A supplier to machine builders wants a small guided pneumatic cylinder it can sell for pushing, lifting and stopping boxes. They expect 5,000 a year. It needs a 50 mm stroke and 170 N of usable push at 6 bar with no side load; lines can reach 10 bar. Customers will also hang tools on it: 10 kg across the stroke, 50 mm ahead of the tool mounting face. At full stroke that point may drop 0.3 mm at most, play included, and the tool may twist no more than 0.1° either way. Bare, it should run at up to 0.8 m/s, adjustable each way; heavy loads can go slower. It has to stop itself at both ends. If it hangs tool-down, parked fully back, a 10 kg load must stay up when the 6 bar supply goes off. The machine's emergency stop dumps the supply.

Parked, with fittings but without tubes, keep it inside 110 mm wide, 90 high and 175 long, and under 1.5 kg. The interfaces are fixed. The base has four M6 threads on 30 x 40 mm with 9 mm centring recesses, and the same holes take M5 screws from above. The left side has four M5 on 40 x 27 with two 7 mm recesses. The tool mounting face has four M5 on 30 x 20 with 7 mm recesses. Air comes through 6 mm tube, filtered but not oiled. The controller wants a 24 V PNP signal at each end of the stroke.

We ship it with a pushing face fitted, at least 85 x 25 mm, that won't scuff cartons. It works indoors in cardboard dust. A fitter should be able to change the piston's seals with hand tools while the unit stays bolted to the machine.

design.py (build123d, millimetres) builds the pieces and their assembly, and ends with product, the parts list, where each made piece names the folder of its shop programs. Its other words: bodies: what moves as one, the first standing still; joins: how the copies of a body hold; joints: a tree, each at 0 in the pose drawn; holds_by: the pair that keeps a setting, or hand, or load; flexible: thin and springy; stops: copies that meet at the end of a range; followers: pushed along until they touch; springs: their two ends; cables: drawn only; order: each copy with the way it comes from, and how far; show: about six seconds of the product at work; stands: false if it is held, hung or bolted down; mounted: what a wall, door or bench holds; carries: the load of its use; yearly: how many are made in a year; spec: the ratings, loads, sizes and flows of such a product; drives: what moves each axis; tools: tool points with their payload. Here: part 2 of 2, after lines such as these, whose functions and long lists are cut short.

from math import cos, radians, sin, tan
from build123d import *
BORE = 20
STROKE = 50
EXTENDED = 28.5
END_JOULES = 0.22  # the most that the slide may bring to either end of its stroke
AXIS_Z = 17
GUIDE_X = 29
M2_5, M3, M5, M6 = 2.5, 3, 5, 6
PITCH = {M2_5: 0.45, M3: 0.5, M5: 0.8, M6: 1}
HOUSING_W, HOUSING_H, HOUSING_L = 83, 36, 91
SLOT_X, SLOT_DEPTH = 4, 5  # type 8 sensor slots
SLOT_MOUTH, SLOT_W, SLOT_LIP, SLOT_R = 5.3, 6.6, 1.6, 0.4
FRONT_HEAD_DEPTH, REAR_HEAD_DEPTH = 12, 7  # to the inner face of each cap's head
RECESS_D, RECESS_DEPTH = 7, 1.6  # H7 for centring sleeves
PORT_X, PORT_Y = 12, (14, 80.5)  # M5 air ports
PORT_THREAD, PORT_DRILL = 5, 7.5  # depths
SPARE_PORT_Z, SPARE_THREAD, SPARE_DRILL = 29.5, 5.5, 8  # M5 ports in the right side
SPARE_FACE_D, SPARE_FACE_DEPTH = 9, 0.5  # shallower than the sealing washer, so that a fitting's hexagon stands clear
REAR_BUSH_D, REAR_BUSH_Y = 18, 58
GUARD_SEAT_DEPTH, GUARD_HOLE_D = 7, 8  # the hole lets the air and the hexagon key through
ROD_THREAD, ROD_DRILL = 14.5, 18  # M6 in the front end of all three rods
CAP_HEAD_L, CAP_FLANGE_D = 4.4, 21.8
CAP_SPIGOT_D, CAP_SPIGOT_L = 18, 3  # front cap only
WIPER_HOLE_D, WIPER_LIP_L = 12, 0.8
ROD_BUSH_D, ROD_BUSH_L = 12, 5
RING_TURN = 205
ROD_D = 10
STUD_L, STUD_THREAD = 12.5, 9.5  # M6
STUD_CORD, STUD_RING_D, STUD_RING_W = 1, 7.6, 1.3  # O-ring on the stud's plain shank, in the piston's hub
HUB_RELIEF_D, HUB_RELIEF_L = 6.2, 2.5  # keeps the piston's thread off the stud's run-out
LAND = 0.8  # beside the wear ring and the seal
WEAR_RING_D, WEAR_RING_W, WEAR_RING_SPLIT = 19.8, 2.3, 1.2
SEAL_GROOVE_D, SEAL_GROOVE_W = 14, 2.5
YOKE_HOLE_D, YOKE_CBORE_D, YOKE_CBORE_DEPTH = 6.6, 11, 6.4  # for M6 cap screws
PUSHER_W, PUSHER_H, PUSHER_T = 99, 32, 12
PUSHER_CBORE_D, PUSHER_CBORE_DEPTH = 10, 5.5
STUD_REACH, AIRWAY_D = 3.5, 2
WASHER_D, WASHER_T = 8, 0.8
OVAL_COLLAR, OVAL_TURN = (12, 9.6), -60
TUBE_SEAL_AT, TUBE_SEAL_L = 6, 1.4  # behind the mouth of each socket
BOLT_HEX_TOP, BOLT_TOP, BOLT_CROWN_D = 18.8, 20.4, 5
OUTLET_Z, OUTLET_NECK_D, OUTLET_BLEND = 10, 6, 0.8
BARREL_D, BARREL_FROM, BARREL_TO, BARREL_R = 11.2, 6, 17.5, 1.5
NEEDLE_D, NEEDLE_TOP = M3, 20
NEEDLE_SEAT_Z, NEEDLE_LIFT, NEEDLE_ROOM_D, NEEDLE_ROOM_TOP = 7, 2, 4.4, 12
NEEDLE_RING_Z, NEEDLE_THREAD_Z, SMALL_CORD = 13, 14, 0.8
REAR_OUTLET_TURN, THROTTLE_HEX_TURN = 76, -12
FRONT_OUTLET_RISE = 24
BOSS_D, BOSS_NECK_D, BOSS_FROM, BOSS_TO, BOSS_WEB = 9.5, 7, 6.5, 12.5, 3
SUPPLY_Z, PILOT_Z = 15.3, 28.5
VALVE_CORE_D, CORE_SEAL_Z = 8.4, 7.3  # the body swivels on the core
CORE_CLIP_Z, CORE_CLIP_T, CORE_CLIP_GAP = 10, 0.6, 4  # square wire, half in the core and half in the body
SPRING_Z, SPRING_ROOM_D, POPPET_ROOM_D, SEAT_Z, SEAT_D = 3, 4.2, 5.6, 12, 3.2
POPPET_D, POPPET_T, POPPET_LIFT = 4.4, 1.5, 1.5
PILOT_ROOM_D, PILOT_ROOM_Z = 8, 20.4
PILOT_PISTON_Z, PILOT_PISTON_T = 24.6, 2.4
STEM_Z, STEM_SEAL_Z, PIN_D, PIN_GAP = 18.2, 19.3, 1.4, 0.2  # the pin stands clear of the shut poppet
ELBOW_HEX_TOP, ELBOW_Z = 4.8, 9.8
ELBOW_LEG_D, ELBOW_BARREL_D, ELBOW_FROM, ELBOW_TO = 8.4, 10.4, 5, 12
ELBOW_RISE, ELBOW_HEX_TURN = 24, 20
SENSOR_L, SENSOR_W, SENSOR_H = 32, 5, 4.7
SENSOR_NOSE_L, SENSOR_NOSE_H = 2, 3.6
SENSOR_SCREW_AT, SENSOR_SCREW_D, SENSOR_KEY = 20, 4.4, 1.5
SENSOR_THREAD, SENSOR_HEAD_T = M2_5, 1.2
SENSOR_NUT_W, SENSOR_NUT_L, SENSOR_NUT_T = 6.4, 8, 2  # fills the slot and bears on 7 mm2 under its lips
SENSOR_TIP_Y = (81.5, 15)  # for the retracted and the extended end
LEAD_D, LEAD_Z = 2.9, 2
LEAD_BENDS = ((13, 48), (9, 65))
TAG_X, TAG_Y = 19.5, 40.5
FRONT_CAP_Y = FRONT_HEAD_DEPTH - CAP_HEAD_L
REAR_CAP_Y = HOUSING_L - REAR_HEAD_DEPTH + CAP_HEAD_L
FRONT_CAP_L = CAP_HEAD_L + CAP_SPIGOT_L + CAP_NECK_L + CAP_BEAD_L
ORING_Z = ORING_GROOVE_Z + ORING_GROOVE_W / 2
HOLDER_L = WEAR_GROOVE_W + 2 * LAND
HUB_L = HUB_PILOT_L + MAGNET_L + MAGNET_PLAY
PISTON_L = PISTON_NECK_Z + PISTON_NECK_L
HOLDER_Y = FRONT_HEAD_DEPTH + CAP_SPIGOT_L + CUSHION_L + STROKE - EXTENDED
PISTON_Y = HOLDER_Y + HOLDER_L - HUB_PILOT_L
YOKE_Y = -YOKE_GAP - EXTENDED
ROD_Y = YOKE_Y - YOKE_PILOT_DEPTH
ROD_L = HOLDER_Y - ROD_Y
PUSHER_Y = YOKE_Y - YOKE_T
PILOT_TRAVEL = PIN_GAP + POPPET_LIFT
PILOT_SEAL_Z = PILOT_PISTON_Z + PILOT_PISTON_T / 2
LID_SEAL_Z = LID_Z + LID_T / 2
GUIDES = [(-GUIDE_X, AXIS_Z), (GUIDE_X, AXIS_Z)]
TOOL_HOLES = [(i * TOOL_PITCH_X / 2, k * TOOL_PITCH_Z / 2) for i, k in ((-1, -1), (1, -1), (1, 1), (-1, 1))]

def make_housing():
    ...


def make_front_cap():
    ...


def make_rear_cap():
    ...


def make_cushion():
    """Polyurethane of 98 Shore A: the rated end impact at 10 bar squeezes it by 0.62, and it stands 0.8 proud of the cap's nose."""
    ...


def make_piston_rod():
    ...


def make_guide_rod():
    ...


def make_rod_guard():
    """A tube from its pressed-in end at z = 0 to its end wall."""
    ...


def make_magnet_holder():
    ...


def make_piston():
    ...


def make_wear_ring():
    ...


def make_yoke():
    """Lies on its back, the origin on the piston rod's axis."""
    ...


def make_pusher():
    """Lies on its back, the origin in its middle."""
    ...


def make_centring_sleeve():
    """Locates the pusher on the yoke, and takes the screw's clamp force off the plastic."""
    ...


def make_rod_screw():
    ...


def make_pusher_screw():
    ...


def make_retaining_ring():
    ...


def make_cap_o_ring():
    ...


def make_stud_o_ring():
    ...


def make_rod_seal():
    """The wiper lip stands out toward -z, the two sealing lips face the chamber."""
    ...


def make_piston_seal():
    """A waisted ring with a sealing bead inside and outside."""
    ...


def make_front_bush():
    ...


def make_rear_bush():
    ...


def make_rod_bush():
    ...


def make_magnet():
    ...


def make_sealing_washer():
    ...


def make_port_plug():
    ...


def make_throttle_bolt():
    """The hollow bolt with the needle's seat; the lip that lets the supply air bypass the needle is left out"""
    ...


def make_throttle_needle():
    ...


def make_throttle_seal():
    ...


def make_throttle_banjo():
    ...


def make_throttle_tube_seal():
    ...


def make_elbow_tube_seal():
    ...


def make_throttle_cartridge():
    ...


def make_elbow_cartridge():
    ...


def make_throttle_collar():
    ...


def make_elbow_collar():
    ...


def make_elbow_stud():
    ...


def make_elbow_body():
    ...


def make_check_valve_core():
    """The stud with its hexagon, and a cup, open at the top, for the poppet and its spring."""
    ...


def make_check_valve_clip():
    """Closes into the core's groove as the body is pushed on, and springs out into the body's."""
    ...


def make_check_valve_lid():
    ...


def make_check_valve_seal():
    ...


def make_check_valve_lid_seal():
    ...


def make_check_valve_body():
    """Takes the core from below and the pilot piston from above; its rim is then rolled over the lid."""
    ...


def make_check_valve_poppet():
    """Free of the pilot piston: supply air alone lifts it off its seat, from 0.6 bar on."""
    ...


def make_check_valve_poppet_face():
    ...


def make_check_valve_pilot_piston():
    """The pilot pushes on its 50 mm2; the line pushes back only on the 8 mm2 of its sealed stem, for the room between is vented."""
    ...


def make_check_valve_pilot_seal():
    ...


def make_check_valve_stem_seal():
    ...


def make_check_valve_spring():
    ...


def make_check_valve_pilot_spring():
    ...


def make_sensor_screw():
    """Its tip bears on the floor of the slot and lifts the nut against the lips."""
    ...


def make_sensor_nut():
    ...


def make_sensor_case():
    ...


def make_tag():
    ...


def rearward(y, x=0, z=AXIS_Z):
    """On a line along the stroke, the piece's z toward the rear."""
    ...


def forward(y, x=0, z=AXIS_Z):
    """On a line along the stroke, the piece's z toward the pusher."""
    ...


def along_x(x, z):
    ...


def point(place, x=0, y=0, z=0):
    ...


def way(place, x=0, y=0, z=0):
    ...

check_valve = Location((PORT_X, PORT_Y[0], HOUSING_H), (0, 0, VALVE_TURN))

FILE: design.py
rear_throttle = Location((PORT_X, PORT_Y[1], HOUSING_H), (0, 0, REAR_OUTLET_TURN))
front_throttle = check_valve * along_x(BOSS_TO, SUPPLY_Z) * Rot(0, 0, -90 - FRONT_OUTLET_RISE)
elbow = check_valve * along_x(BOSS_TO, PILOT_Z) * Rot(0, 0, -90 - ELBOW_RISE)
spare_ports = [Location((HOUSING_W / 2 - SPARE_FACE_DEPTH, y, SPARE_PORT_Z), (0, 90, 0)) for y in PORT_Y]
throttles = [rear_throttle, front_throttle]
sensors = [Location((-SLOT_X, SENSOR_TIP_Y[0], HOUSING_H - SLOT_DEPTH), (0, 0, 180)), Location((SLOT_X, SENSOR_TIP_Y[1], HOUSING_H - SLOT_DEPTH))]

if __name__ == "__main__":
    housing, front_bush, rear_bush = make_housing(), make_front_bush(), make_rear_bush()
    front_cap, rear_cap, cushion = make_front_cap(), make_rear_cap(), make_cushion()
    retaining_ring, cap_o_ring, port_plug = make_retaining_ring(), make_cap_o_ring(), make_port_plug()
    rod_seal, rod_bush, piston_seal = make_rod_seal(), make_rod_bush(), make_piston_seal()
    piston_rod, guide_rod, rod_guard, piston = make_piston_rod(), make_guide_rod(), make_rod_guard(), make_piston()
    magnet_holder, magnet, wear_ring, stud_o_ring = make_magnet_holder(), make_magnet(), make_wear_ring(), make_stud_o_ring()
    yoke, pusher, centring_sleeve = make_yoke(), make_pusher(), make_centring_sleeve()
    rod_screw, pusher_screw, sealing_washer = make_rod_screw(), make_pusher_screw(), make_sealing_washer()
    throttle_bolt, throttle_needle, throttle_banjo = make_throttle_bolt(), make_throttle_needle(), make_throttle_banjo()
    throttle_seal, throttle_cartridge, throttle_collar = make_throttle_seal(), make_throttle_cartridge(), make_throttle_collar()
    valve_core, valve_body, valve_lid = make_check_valve_core(), make_check_valve_body(), make_check_valve_lid()
    valve_seal, valve_poppet, valve_spring = make_check_valve_seal(), make_check_valve_poppet(), make_check_valve_spring()
    valve_clip, lid_seal, poppet_face = make_check_valve_clip(), make_check_valve_lid_seal(), make_check_valve_poppet_face()
    pilot_piston, stem_seal, pilot_spring = make_check_valve_pilot_piston(), make_check_valve_stem_seal(), make_check_valve_pilot_spring()
    elbow_stud, elbow_body, elbow_cartridge, elbow_collar = make_elbow_stud(), make_elbow_body(), make_elbow_cartridge(), make_elbow_collar()
    throttle_tube_seal, elbow_tube_seal, pilot_seal = make_throttle_tube_seal(), make_elbow_tube_seal(), make_check_valve_pilot_seal()
    sensor_case, sensor_screw, sensor_nut, tag = make_sensor_case(), make_sensor_screw(), make_sensor_nut(), make_tag()
    assembly = Compound(children=[
        Location((0, 0, 0)) * housing,  # Housing-1
        *[rearward(0, x) * front_bush for x, _ in GUIDES],  # Front bush
        *[rearward(REAR_BUSH_Y, x) * rear_bush for x, _ in GUIDES],  # Rear bush
        rearward(FRONT_CAP_Y) * front_cap,  # Front cap-1
        rearward(FRONT_CAP_Y + WIPER_LIP_L) * rod_seal,  # Rod seal-1
        rearward(FRONT_CAP_Y + FRONT_CAP_L - ROD_BUSH_L) * rod_bush,  # Rod bush-1
        rearward(FRONT_CAP_Y + ORING_Z) * cap_o_ring,  # Cap O-ring-1
        rearward(FRONT_HEAD_DEPTH + CAP_SPIGOT_L) * cushion,  # Cushion-1
        forward(FRONT_CAP_Y) * Rot(0, 0, RING_TURN) * retaining_ring,  # Retaining ring-1
        forward(REAR_CAP_Y) * rear_cap,  # Rear cap-1
        forward(REAR_CAP_Y - ORING_Z) * cap_o_ring,  # Cap O-ring-2
        forward(REAR_CAP_Y - CAP_HEAD_L) * cushion,  # Cushion-2
        rearward(REAR_CAP_Y) * Rot(0, 0, 90) * retaining_ring,  # Retaining ring-2
        *[place * port_plug for place in spare_ports],  # Port plug
        rearward(ROD_Y) * Rot(0, 0, 90) * piston_rod,  # Piston rod-1
        rearward(HOLDER_Y) * magnet_holder,  # Magnet holder-1
        rearward(HOLDER_Y + (HOLDER_L - WEAR_RING_W) / 2) * wear_ring,  # Wear ring-1
        rearward(HOLDER_Y + HOLDER_L) * magnet,  # Magnet-1
        rearward(PISTON_Y + STUD_RING_W / 2) * stud_o_ring,  # Stud O-ring-1
        rearward(PISTON_Y) * piston,  # Piston-1
        rearward(PISTON_Y + HUB_L + LAND + SEAL_GROOVE_W / 2) * piston_seal,  # Piston seal-1
        *[rearward(ROD_Y, x) * guide_rod for x, _ in GUIDES],  # Guide rod
        *[rearward(HOUSING_L - GUARD_SEAT_DEPTH, x) * rod_guard for x, _ in GUIDES],  # Rod guard
        forward(YOKE_Y) * yoke,  # Yoke-1
        *[forward(PUSHER_Y + YOKE_CBORE_DEPTH, x) * rod_screw for x in (-GUIDE_X, 0, GUIDE_X)],  # Rod screw
        *[forward(PUSHER_Y + RECESS_DEPTH, x, AXIS_Z + z) * centring_sleeve for x, z in TOOL_HOLES],  # Centring sleeve
        forward(PUSHER_Y) * pusher,  # Pusher-1
        *[forward(PUSHER_Y - PUSHER_T + PUSHER_CBORE_DEPTH, x, AXIS_Z + z) * pusher_screw for x, z in TOOL_HOLES],  # Pusher screw
        *[place * sealing_washer for place in (*throttles, check_valve, elbow, *spare_ports)],  # Sealing washer
        *[place * throttle_bolt for place in throttles],  # Throttle bolt
        *[place * throttle_needle for place in throttles],  # Throttle needle
        *[place * Pos(0, 0, NEEDLE_RING_Z) * throttle_seal for place in throttles],  # Throttle seal
        *[place * throttle_banjo for place in throttles],  # Throttle banjo
        *[place * along_x(BARREL_TO, OUTLET_Z) * throttle_tube_seal for place in throttles],  # Throttle tube seal
        *[place * along_x(BARREL_TO, OUTLET_Z) * throttle_cartridge for place in throttles],  # Throttle cartridge
        *[place * along_x(BARREL_TO, OUTLET_Z) * throttle_collar for place in throttles],  # Throttle collar
        check_valve * valve_core,  # Check valve core-1
        check_valve * valve_body,  # Check valve body-1
        check_valve * Pos(0, 0, CORE_CLIP_Z) * valve_clip,  # Check valve clip-1
        check_valve * Pos(0, 0, CORE_SEAL_Z) * valve_seal,  # Check valve seal-1
        check_valve * valve_lid,  # Check valve lid-1
        check_valve * Pos(0, 0, LID_SEAL_Z) * lid_seal,  # Check valve lid seal-1
        check_valve * valve_poppet,  # Check valve poppet-1
        check_valve * poppet_face,  # Check valve poppet face-1
        check_valve * Pos(0, 0, SPRING_Z) * valve_spring,  # Check valve spring-1
        check_valve * pilot_piston,  # Check valve pilot piston-1
        check_valve * Pos(0, 0, PILOT_SEAL_Z) * pilot_seal,  # Check valve pilot seal-1
        check_valve * Pos(0, 0, STEM_SEAL_Z) * stem_seal,  # Check valve stem seal-1
        check_valve * Pos(0, 0, PILOT_ROOM_Z) * pilot_spring,  # Check valve pilot spring-1
        elbow * elbow_stud,  # Elbow stud-1
        elbow * elbow_body,  # Elbow body-1
        elbow * along_x(ELBOW_TO, ELBOW_Z) * elbow_tube_seal,  # Elbow tube seal-1
        elbow * along_x(ELBOW_TO, ELBOW_Z) * elbow_cartridge,  # Elbow cartridge-1
        elbow * along_x(ELBOW_TO, ELBOW_Z) * Rot(0, 0, OVAL_TURN) * elbow_collar,  # Elbow collar-1
        *[place * sensor_case for place in sensors],  # Sensor case
        *[place * Pos(0, SENSOR_SCREW_AT, 0) * sensor_screw for place in sensors],  # Sensor screw
        *[place * Pos(0, SENSOR_SCREW_AT, SLOT_DEPTH - SLOT_LIP) * sensor_nut for place in sensors],  # Sensor nut
        *[Location((side * TAG_X, TAG_Y, HOUSING_H)) * tag for side in (-1, 1)],  # Tag
    ])


def copies(name, count):
    return [f"{name}-{n}" for n in range(1, count + 1)]


def thread(d, start, end, male):
    return {"male": male, "d": d, "pitch": PITCH[d], "from": [0, 0, start], "to": [0, 0, end]}


def lead(place, radius, bend):
    """A sensor's lead, curling up out of its slot."""
    start, turns = SENSOR_L + SENSOR_NOSE_L, [radians(bend * k / 2) for k in range(3)]
    return {"d": LEAD_D, "finish": "light grey plastic",
            "through": [["housing", point(place, 0, start + radius * sin(t), LEAD_Z + radius * (1 - cos(t))), way(place, 0, cos(t), sin(t))] for t in turns]}


THROTTLE = "one-way flow control valve M5, exhaust throttling, push-in 6 mm, 10 bar"
CHECK_VALVE = "piloted check valve M5, 10 bar"
ELBOW = "push-in elbow M5, 6 mm, 10 bar"
SENSOR = "magnetic proximity sensor for T-slot, 24 V DC, PNP, 100 mA, 3-core lead"
THROTTLE_PARTS = ["Throttle bolt", "Throttle needle", "Throttle seal", "Throttle banjo", "Throttle tube seal", "Throttle cartridge", "Throttle collar"]
CHECK_VALVE_PARTS = ["core", "body", "clip", "seal", "lid", "lid seal", "poppet", "poppet face", "spring", "pilot piston", "pilot seal", "stem seal", "pilot spring"]
FITTINGS = [("Throttle", 1), ("Throttle", 2), ("Elbow", 1)]
STUD = [thread(M5, WASHER_T, -STUD_REACH, True)]
NEEDLE_SHUT = -360 * NEEDLE_LIFT / PITCH[NEEDLE_D]
VALVE_OPENS, VALVE_SHUTS = ({"move": {"pilot": travel}, "seconds": 0.2} for travel in (PILOT_TRAVEL, 0))
FRONT, REAR, ABOVE = [0, -1, 0], [0, 1, 0], [0, 0, 1]

product = {
    "name": "Guided pneumatic cylinder, 20 bore, 50 stroke",
    "yearly": 5000,
    "pieces": {
        "Housing": {"folder": "housing", "material": "aluminium 6063-T6", "finish": "aluminium"},
        "Front cap": {"folder": "front_cap", "material": "aluminium 6061-T6", "finish": "aluminium"},
        "Rear cap": {"folder": "rear_cap", "material": "aluminium 6061-T6", "finish": "aluminium"},
        "Cushion": {"folder": "cushion", "material": "TPU", "finish": "black plastic"},
        "Piston rod": {"folder": "piston_rod", "material": "stainless steel 303", "finish": "polished stainless steel",
                       "threads": [thread(M6, ROD_L + STUD_L - STUD_THREAD, ROD_L + STUD_L, True), thread(M6, 0, ROD_THREAD, False)]},
        "Piston": {"folder": "piston", "material": "aluminium 6061-T6", "finish": "aluminium", "threads": [thread(M6, HUB_RELIEF_L, PISTON_L, False)]},
        "Magnet holder": {"folder": "magnet_holder", "material": "aluminium 6061-T6", "finish": "aluminium"},
        "Wear ring": {"folder": "wear_ring", "material": "acetal (POM)", "finish": "white plastic", "flexible": True},
        "Guide rod": {"folder": "guide_rod", "material": "stainless steel 420", "finish": "polished stainless steel"},
        "Rod guard": {"folder": "rod_guard", "material": "aluminium 6061-T6", "finish": "aluminium"},
        "Yoke": {"folder": "yoke", "material": "steel C45", "finish": "zinc steel"},
        "Centring sleeve": {"folder": "centring_sleeve", "material": "stainless steel 303", "finish": "stainless steel"},
        "Pusher": {"folder": "pusher", "material": "acetal (POM)", "finish": "black plastic"},
        # Both kinds of screw have a locking patch on the thread, which their names leave out
        "Rod screw": {"bought": "ISO4762 M6x16", "finish": "zinc steel"},
        "Pusher screw": {"bought": "ISO4762 M5x16", "finish": "zinc steel"},
        "Port plug": {"bought": "blanking plug M5 with hexagon socket", "material": "brass C360", "finish": "nickel", "threads": STUD},
        "Retaining ring": {"bought": "internal circlip DIN 472 22 x 1", "material": "spring steel", "finish": "zinc steel", "flexible": True},
        "Cap O-ring": {"bought": "ORING 18.5x1.5", "material": "rubber NBR", "finish": "black rubber"},
        "Stud O-ring": {"bought": "ORING 6x1", "material": "rubber NBR", "finish": "black rubber"},
        "Rod seal": {"bought": "pneumatic rod seal with wiper 10 x 14, NBR", "material": "rubber NBR", "finish": "black rubber"},
        "Piston seal": {"bought": "pneumatic piston seal 20 x 14, double-acting, NBR", "material": "rubber NBR", "finish": "black rubber"},
        "Front bush": {"bought": "oil-filled sintered bronze bush ISO 2795 14 x 20 x 20", "material": "sintered bronze", "finish": "bronze"},
        "Rear bush": {"bought": "oil-filled sintered bronze bush ISO 2795 14 x 18 x 20", "material": "sintered bronze", "finish": "bronze"},
        "Rod bush": {"bought": "wrapped plain bush 10 x 12 x 5, bronze with PTFE lining", "material": "phosphor bronze", "finish": "bronze"},
        "Magnet": {"bought": "bonded NdFeB ring magnet 18.5 x 10 x 2.5, axial, 0.65 T", "material": "bonded NdFeB", "finish": "dark grey plastic", "grams": 2.9},
        "Sealing washer": {"bought": "sealing ring for M5 ports", "material": "PA6", "finish": "black plastic"},
        "Throttle bolt": {"bought": THROTTLE, "material": "brass C360", "finish": "nickel", "threads": STUD + [thread(NEEDLE_D, BOLT_TOP, NEEDLE_THREAD_Z, False)]},
        "Throttle needle": {"bought": THROTTLE, "material": "brass C360", "finish": "brass", "threads": [thread(NEEDLE_D, NEEDLE_TOP, NEEDLE_THREAD_Z + NEEDLE_LIFT, True)]},
        "Throttle seal": {"bought": THROTTLE, "material": "rubber NBR", "finish": "black rubber"},
        "Throttle banjo": {"bought": THROTTLE, "material": "zinc", "finish": "zinc"},
        "Throttle tube seal": {"bought": THROTTLE, "material": "rubber NBR", "finish": "black rubber"},
        "Throttle cartridge": {"bought": THROTTLE, "material": "brass C360", "finish": "nickel"},
        "Throttle collar": {"bought": THROTTLE, "material": "acetal (POM)", "finish": "#2f9bf2 plastic"},
        "Check valve core": {"bought": CHECK_VALVE, "material": "brass C360", "finish": "nickel", "threads": STUD},
        "Check valve body": {"bought": CHECK_VALVE, "material": "zinc", "finish": "zinc",
                             "threads": [{"male": False, "d": M5, "pitch": PITCH[M5], "from": [BOSS_TO, 0, z], "to": [BOSS_TO - PORT_THREAD, 0, z]} for z in (SUPPLY_Z, PILOT_Z)]},
        "Check valve lid": {"bought": CHECK_VALVE, "material": "aluminium 6061-T6", "finish": "aluminium"},
        "Check valve poppet": {"bought": CHECK_VALVE, "material": "brass C360", "finish": "brass"},
        "Check valve pilot piston": {"bought": CHECK_VALVE, "material": "brass C360", "finish": "brass"},
        **{f"Check valve {part}": {"bought": CHECK_VALVE, "material": "rubber NBR", "finish": "black rubber"}
           for part in ("seal", "lid seal", "poppet face", "pilot seal", "stem seal")},
        **{f"Check valve {part}": {"bought": CHECK_VALVE, "material": "stainless spring steel 301", "finish": "stainless steel"}
           for part in ("clip", "spring", "pilot spring")},
        "Elbow stud": {"bought": ELBOW, "material": "brass C360", "finish": "nickel", "threads": STUD},
        "Elbow body": {"bought": ELBOW, "material": "PBT-GF30", "finish": "black plastic"},
        "Elbow tube seal": {"bought": ELBOW, "material": "rubber NBR", "finish": "black rubber"},
        "Elbow cartridge": {"bought": ELBOW, "material": "brass C360", "finish": "nickel"},
        "Elbow collar": {"bought": ELBOW, "material": "acetal (POM)", "finish": "#2f9bf2 plastic"},
        "Sensor case": {"bought": SENSOR, "material": "PA6-GF30", "finish": "black plastic"},
        "Sensor screw": {"bought": SENSOR, "material": "stainless steel 303", "finish": "stainless steel",
                         "threads": [thread(SENSOR_THREAD, SENSOR_H - SENSOR_HEAD_T, 0, True)]},
        "Sensor nut": {"bought": SENSOR, "material": "stainless steel 303", "finish": "stainless steel",
                       "threads": [thread(SENSOR_THREAD, 0, -SENSOR_NUT_T, False)]},
        "Tag": {"bought": "self-adhesive marker tag 18 x 9", "material": "PET", "finish": "#f7ee6a plastic"},
    },
    "bodies": {
        "housing": ["Housing-1"],
        "slide": ["Piston rod-1", "Magnet holder-1", "Wear ring-1", "Magnet-1", "Stud O-ring-1", "Piston-1", "Piston seal-1", *copies("Guide rod", 2),
                  "Yoke-1", *copies("Rod screw", 3), *copies("Centring sleeve", 4), "Pusher-1", *copies("Pusher screw", 4)],
        "rear needle": ["Throttle needle-1"],
        "front needle": ["Throttle needle-2"],
        "poppet": ["Check valve poppet-1", "Check valve poppet face-1"],
        "pilot piston": ["Check valve pilot piston-1", "Check valve pilot seal-1", "Check valve stem seal-1"],
    },
    "joins": [
        *[[piece, "Housing-1", "press"] for piece in copies("Front bush", 2) + copies("Rear bush", 2) + copies("Rod guard", 2)],
        ["Rod bush-1", "Front cap-1", "press"],
        ["Cushion-1", "Front cap-1", "snap"],
        ["Cushion-2", "Rear cap-1", "snap"],
        ["Wear ring-1", "Magnet holder-1", "snap"],
        *[[ring, "Housing-1", "snap"] for ring in copies("Retaining ring", 2)],
        *[[f"{unit} collar-{n}", f"{unit} cartridge-{n}", "snap"] for unit, n in FITTINGS],
        *[[f"{unit} cartridge-{n}", f"{unit} {part}-{n}", "press"] for (unit, n), part in zip(FITTINGS, ("banjo", "banjo", "body"))],
        ["Elbow body-1", "Elbow stud-1", "snap"],
        ["Check valve lid-1", "Check valve body-1", "press"],
        *[[tag, "Housing-1", "glue"] for tag in copies("Tag", 2)],
    ],
    "joints": [
        {"name": "stroke", "type": "slide", "on": "housing", "moves": "slide", "at": [0, 0, AXIS_Z], "axis": FRONT, "range": [-EXTENDED, STROKE - EXTENDED]},
        *[{"name": f"{end} throttle", "type": "screw", "on": "housing", "moves": f"{end} needle", "at": point(place), "axis": way(place, z=1),
           "pitch": PITCH[NEEDLE_D], "range": [NEEDLE_SHUT, 0], "holds_by": [f"Throttle needle-{n}", f"Throttle seal-{n}"]}
          for n, end, place in zip((1, 2), ("rear", "front"), throttles)],
        {"name": "check valve", "type": "slide", "on": "housing", "moves": "poppet", "at": point(check_valve, z=SEAT_Z), "axis": [0, 0, -1], "range": [0, POPPET_LIFT],
         "holds_by": "load"},
        {"name": "pilot", "type": "slide", "on": "housing", "moves": "pilot piston", "at": point(check_valve, z=PILOT_SEAL_Z), "axis": [0, 0, -1], "range": [0, PILOT_TRAVEL],
         "holds_by": "load"},
    ],
    "followers": [{"joint": "check valve", "between": ["Check valve poppet-1", "Check valve pilot piston-1"], "toward": -1}],
    "stops": [
        {"joint": "stroke", "at": -EXTENDED, "between": ["Piston-1", "Cushion-2"]},
        {"joint": "stroke", "at": STROKE - EXTENDED, "between": ["Magnet holder-1", "Cushion-1"]},
        {"joint": "check valve", "at": 0, "between": ["Check valve poppet face-1", "Check valve body-1"]},
        {"joint": "check valve", "at": POPPET_LIFT, "between": ["Check valve poppet-1", "Check valve core-1"]},
        {"joint": "pilot", "at": 0, "between": ["Check valve pilot piston-1", "Check valve lid-1"]},
        {"joint": "pilot", "at": PILOT_TRAVEL, "between": ["Check valve pilot piston-1", "Check valve body-1"]},
    ],
    "springs": [
        {"copy": "Check valve spring-1", "from": ["housing", point(check_valve, z=SPRING_Z)], "to": ["poppet", point(check_valve, z=SEAT_Z - POPPET_T)]},
        {"copy": "Check valve pilot spring-1", "from": ["housing", point(check_valve, z=PILOT_ROOM_Z)], "to": ["pilot piston", point(check_valve, z=PILOT_PISTON_Z)]},
    ],
    # Rated is the push at 6 bar and peak that at 10 bar; the pull is less, 141 N and 236 N
    # Top speed and full payload are separate limits: the flow controls are set so that the slide (0.68 kg) and its load bring
    # no more than END_JOULES to a stop, which is 0.8 m/s with the pusher alone, 0.51 m/s with 1 kg and 0.20 m/s with 10 kg.
    "drives": [{"joint": "stroke", "by": ["Housing-1", "Piston-1"], "rated": 188, "peak": 314, "speed": 800, "end_joules": END_JOULES}],
    # Fully out, it puts 314 N on the front and 214 N on the rear bushes, which drag 53 to 79 N: it takes 4.5 bar or more to pull it back.
    "tools": [{"on": "Pusher-1", "at": [0, PUSHER_Y - PUSHER_T, AXIS_Z], "payload_kg": 10}],
    # Air, 2 to 10 bar, through 6 mm tube from the machine's valves:
    #   extend line: dump valve -> 5/2 valve -> rear flow control -> rear port
    #   retract line: dump valve -> 5/2 valve -> front flow control -> check valve -> front port
    #   pilot line: from ahead of the dump valve -> non-return valve -> bistable 3/2 valve with hand override -> elbow -> pilot piston
    # The pilot is fed through every stroke, so the check valve stands open both ways. The controller vents it only to park
    # the slide against its rear stop, where the air trapped in the front chamber then holds a hanging load.
    # The stop button cuts the current of the dump valve, which vents both lines; the pilot stays as it is, also if the supply fails.
    # So a moving slide loses the air of both chambers and is driven no further, and a parked one stays on its stop.
    # Before service, press the stop and the hand override, then slacken both spare plugs by a turn: they bleed the chambers past all valves.
    # 24 V DC, 0.2 A, fused in the controller's cabinet; each lead has brown +24 V, blue 0 V and black for the PNP output:
    #   Sensor case-1 (retracted) -> first lead -> a controller input
    #   Sensor case-2 (extended) -> second lead -> a controller input
    "cables": [lead(place, *bend) for place, bend in zip(sensors, LEAD_BENDS)],
    # The guide bushes are pressed in on a mandrel that sizes their bores; for the rear ones it is guided in the front seat.
    # Seals go in greased; the stud's O-ring is rolled over the thread on a thin cone.
    # Tightening: the piston 3 N m with thread locker, the screws of the guide rods 8, of the piston rod 5, of the pusher 1.5 and of the sensors 0.2 N m.
    "order": [
        {"put": ["Housing-1"]},
        {"put": copies("Rear bush", 2), "from": FRONT, "travel": 90},
        {"put": copies("Front bush", 2), "from": FRONT, "travel": 30},
        {"group": "front cap", "steps": [
            {"put": ["Front cap-1"]},
            {"put": ["Rod bush-1"], "from": REAR, "travel": 10},
            {"put": ["Rod seal-1"], "from": FRONT, "travel": 10},
            {"put": ["Cap O-ring-1"], "from": FRONT, "travel": 10},
            {"put": ["Cushion-1"], "from": REAR, "travel": 10}]},
        {"put": ["@front cap"], "from": FRONT, "travel": 30},
        {"put": ["Retaining ring-1"], "from": FRONT, "travel": 15},
        {"group": "piston", "steps": [
            {"put": ["Piston rod-1"]},
            {"put": ["Magnet holder-1"], "from": REAR, "travel": 20},
            {"put": ["Wear ring-1"], "from": REAR, "travel": 20},
            {"put": ["Magnet-1"], "from": REAR, "travel": 20},
            {"put": ["Stud O-ring-1"], "from": REAR, "travel": 20},
            {"put": ["Piston-1"], "from": REAR, "travel": 20},
            {"put": ["Piston seal-1"], "from": REAR, "travel": 15}]},
        {"put": ["@piston"], "from": REAR, "travel": 130},
        {"group": "rear cap", "steps": [
            {"put": ["Rear cap-1"]},
            {"put": ["Cap O-ring-2"], "from": REAR, "travel": 10},
            {"put": ["Cushion-2"], "from": FRONT, "travel": 10}]},
        {"put": ["@rear cap"], "from": REAR, "travel": 20},
        {"put": ["Retaining ring-2"], "from": REAR, "travel": 10},
        {"put": ["Sealing washer-5", "Sealing washer-6"], "from": [1, 0, 0], "travel": 10},
        {"put": copies("Port plug", 2), "from": [1, 0, 0], "travel": 10},
        {"put": copies("Guide rod", 2), "from": FRONT, "travel": 110},
        {"put": ["Yoke-1"], "from": FRONT, "travel": 15},
        {"put": copies("Rod screw", 3), "from": FRONT, "travel": 30},
        {"put": copies("Rod guard", 2), "from": REAR, "travel": 60},
        {"put": copies("Centring sleeve", 4), "from": FRONT, "travel": 10},
        {"put": ["Pusher-1"], "from": FRONT, "travel": 15},
        {"put": copies("Pusher screw", 4), "from": FRONT, "travel": 30},
        {"put": ["Sensor case-1", "Sensor screw-1", "Sensor nut-1"], "from": REAR, "travel": 50},
        {"put": ["Sensor case-2", "Sensor screw-2", "Sensor nut-2"], "from": REAR, "travel": 85},
        {"put": copies("Tag", 2), "from": ABOVE, "travel": 10},
        {"put": ["Sealing washer-1", "Sealing washer-3"], "from": ABOVE, "travel": 10},
        {"put": [f"{part}-1" for part in THROTTLE_PARTS], "from": ABOVE, "travel": 15},
        {"put": [f"Check valve {part}-1" for part in CHECK_VALVE_PARTS], "from": ABOVE, "travel": 15},
        {"put": ["Sealing washer-2", "Sealing washer-4"], "from": way(elbow, z=1), "travel": 10},
        {"put": [f"{part}-2" for part in THROTTLE_PARTS], "from": way(front_throttle, z=1), "travel": 30},
        {"put": [f"Elbow {part}-1" for part in ("stud", "body", "tube seal", "cartridge", "collar")], "from": way(elbow, z=1), "travel": 30},
    ],
    "show": [
        VALVE_OPENS, {"move": {"stroke": -EXTENDED}, "seconds": 0.7}, VALVE_SHUTS,
        VALVE_OPENS, {"move": {"stroke": STROKE - EXTENDED}, "seconds": 1.2}, {"move": {"stroke": -EXTENDED}, "seconds": 1.2}, VALVE_SHUTS,
        VALVE_OPENS, {"move": {"stroke": STROKE - EXTENDED}, "seconds": 1.2}, {"move": {"stroke": 0}, "seconds": 0.6}, VALVE_SHUTS,
    ],
    "stands": False,
    "mounted": ["Housing-1"],
    "carries": [{"on": ["Yoke-1"], "newtons": 100}],
    "spec": {
        "grams": 1330,  # an estimate: 1.2 kg for the bare drive, and the pusher, valves and sensors
        "volts": 24,
        "mates": [["Housing-1", "M5"], ["Housing-1", "M6"], ["Yoke-1", "M5"]],
        "work": [{"drive": "stroke", "by": "fluid", "out": "stroke", "travel": STROKE, "newtons": 170, "rated": 188}],  # without side load, friction takes a tenth
        "loads": [{"in": "Housing-1", "bar": 10}, {"on": "Pusher-1", "newtons": 314, "way": REAR}, {"joint": "stroke", "newtons": 314},
                  {"on": "Yoke-1", "newtons": 100, "way": [0, 0, -1], "at": [0, PUSHER_Y - 50, AXIS_Z]}],
        # The exhaust of each chamber; the supply takes the same way back, and passes the needle freely
        "flows": [
            {"of": "air", "bar": 10, "in": [0, HOUSING_L - 2 * REAR_HEAD_DEPTH, AXIS_Z], "out": point(rear_throttle, BARREL_TO - TUBE_SEAL_AT - 1, 0, OUTLET_Z),
             "open": {"rear throttle": 0}, "shut": {"rear throttle": NEEDLE_SHUT}},
            {"of": "air", "bar": 10, "in": [0, HOLDER_Y - 5, AXIS_Z + (BORE + ROD_D) / 4], "out": point(front_throttle, BARREL_TO - TUBE_SEAL_AT - 1, 0, OUTLET_Z),
             "open": {"pilot": PILOT_TRAVEL, "check valve": POPPET_LIFT}, "shut": {"pilot": 0, "check valve": 0}},
        ],
    },
}
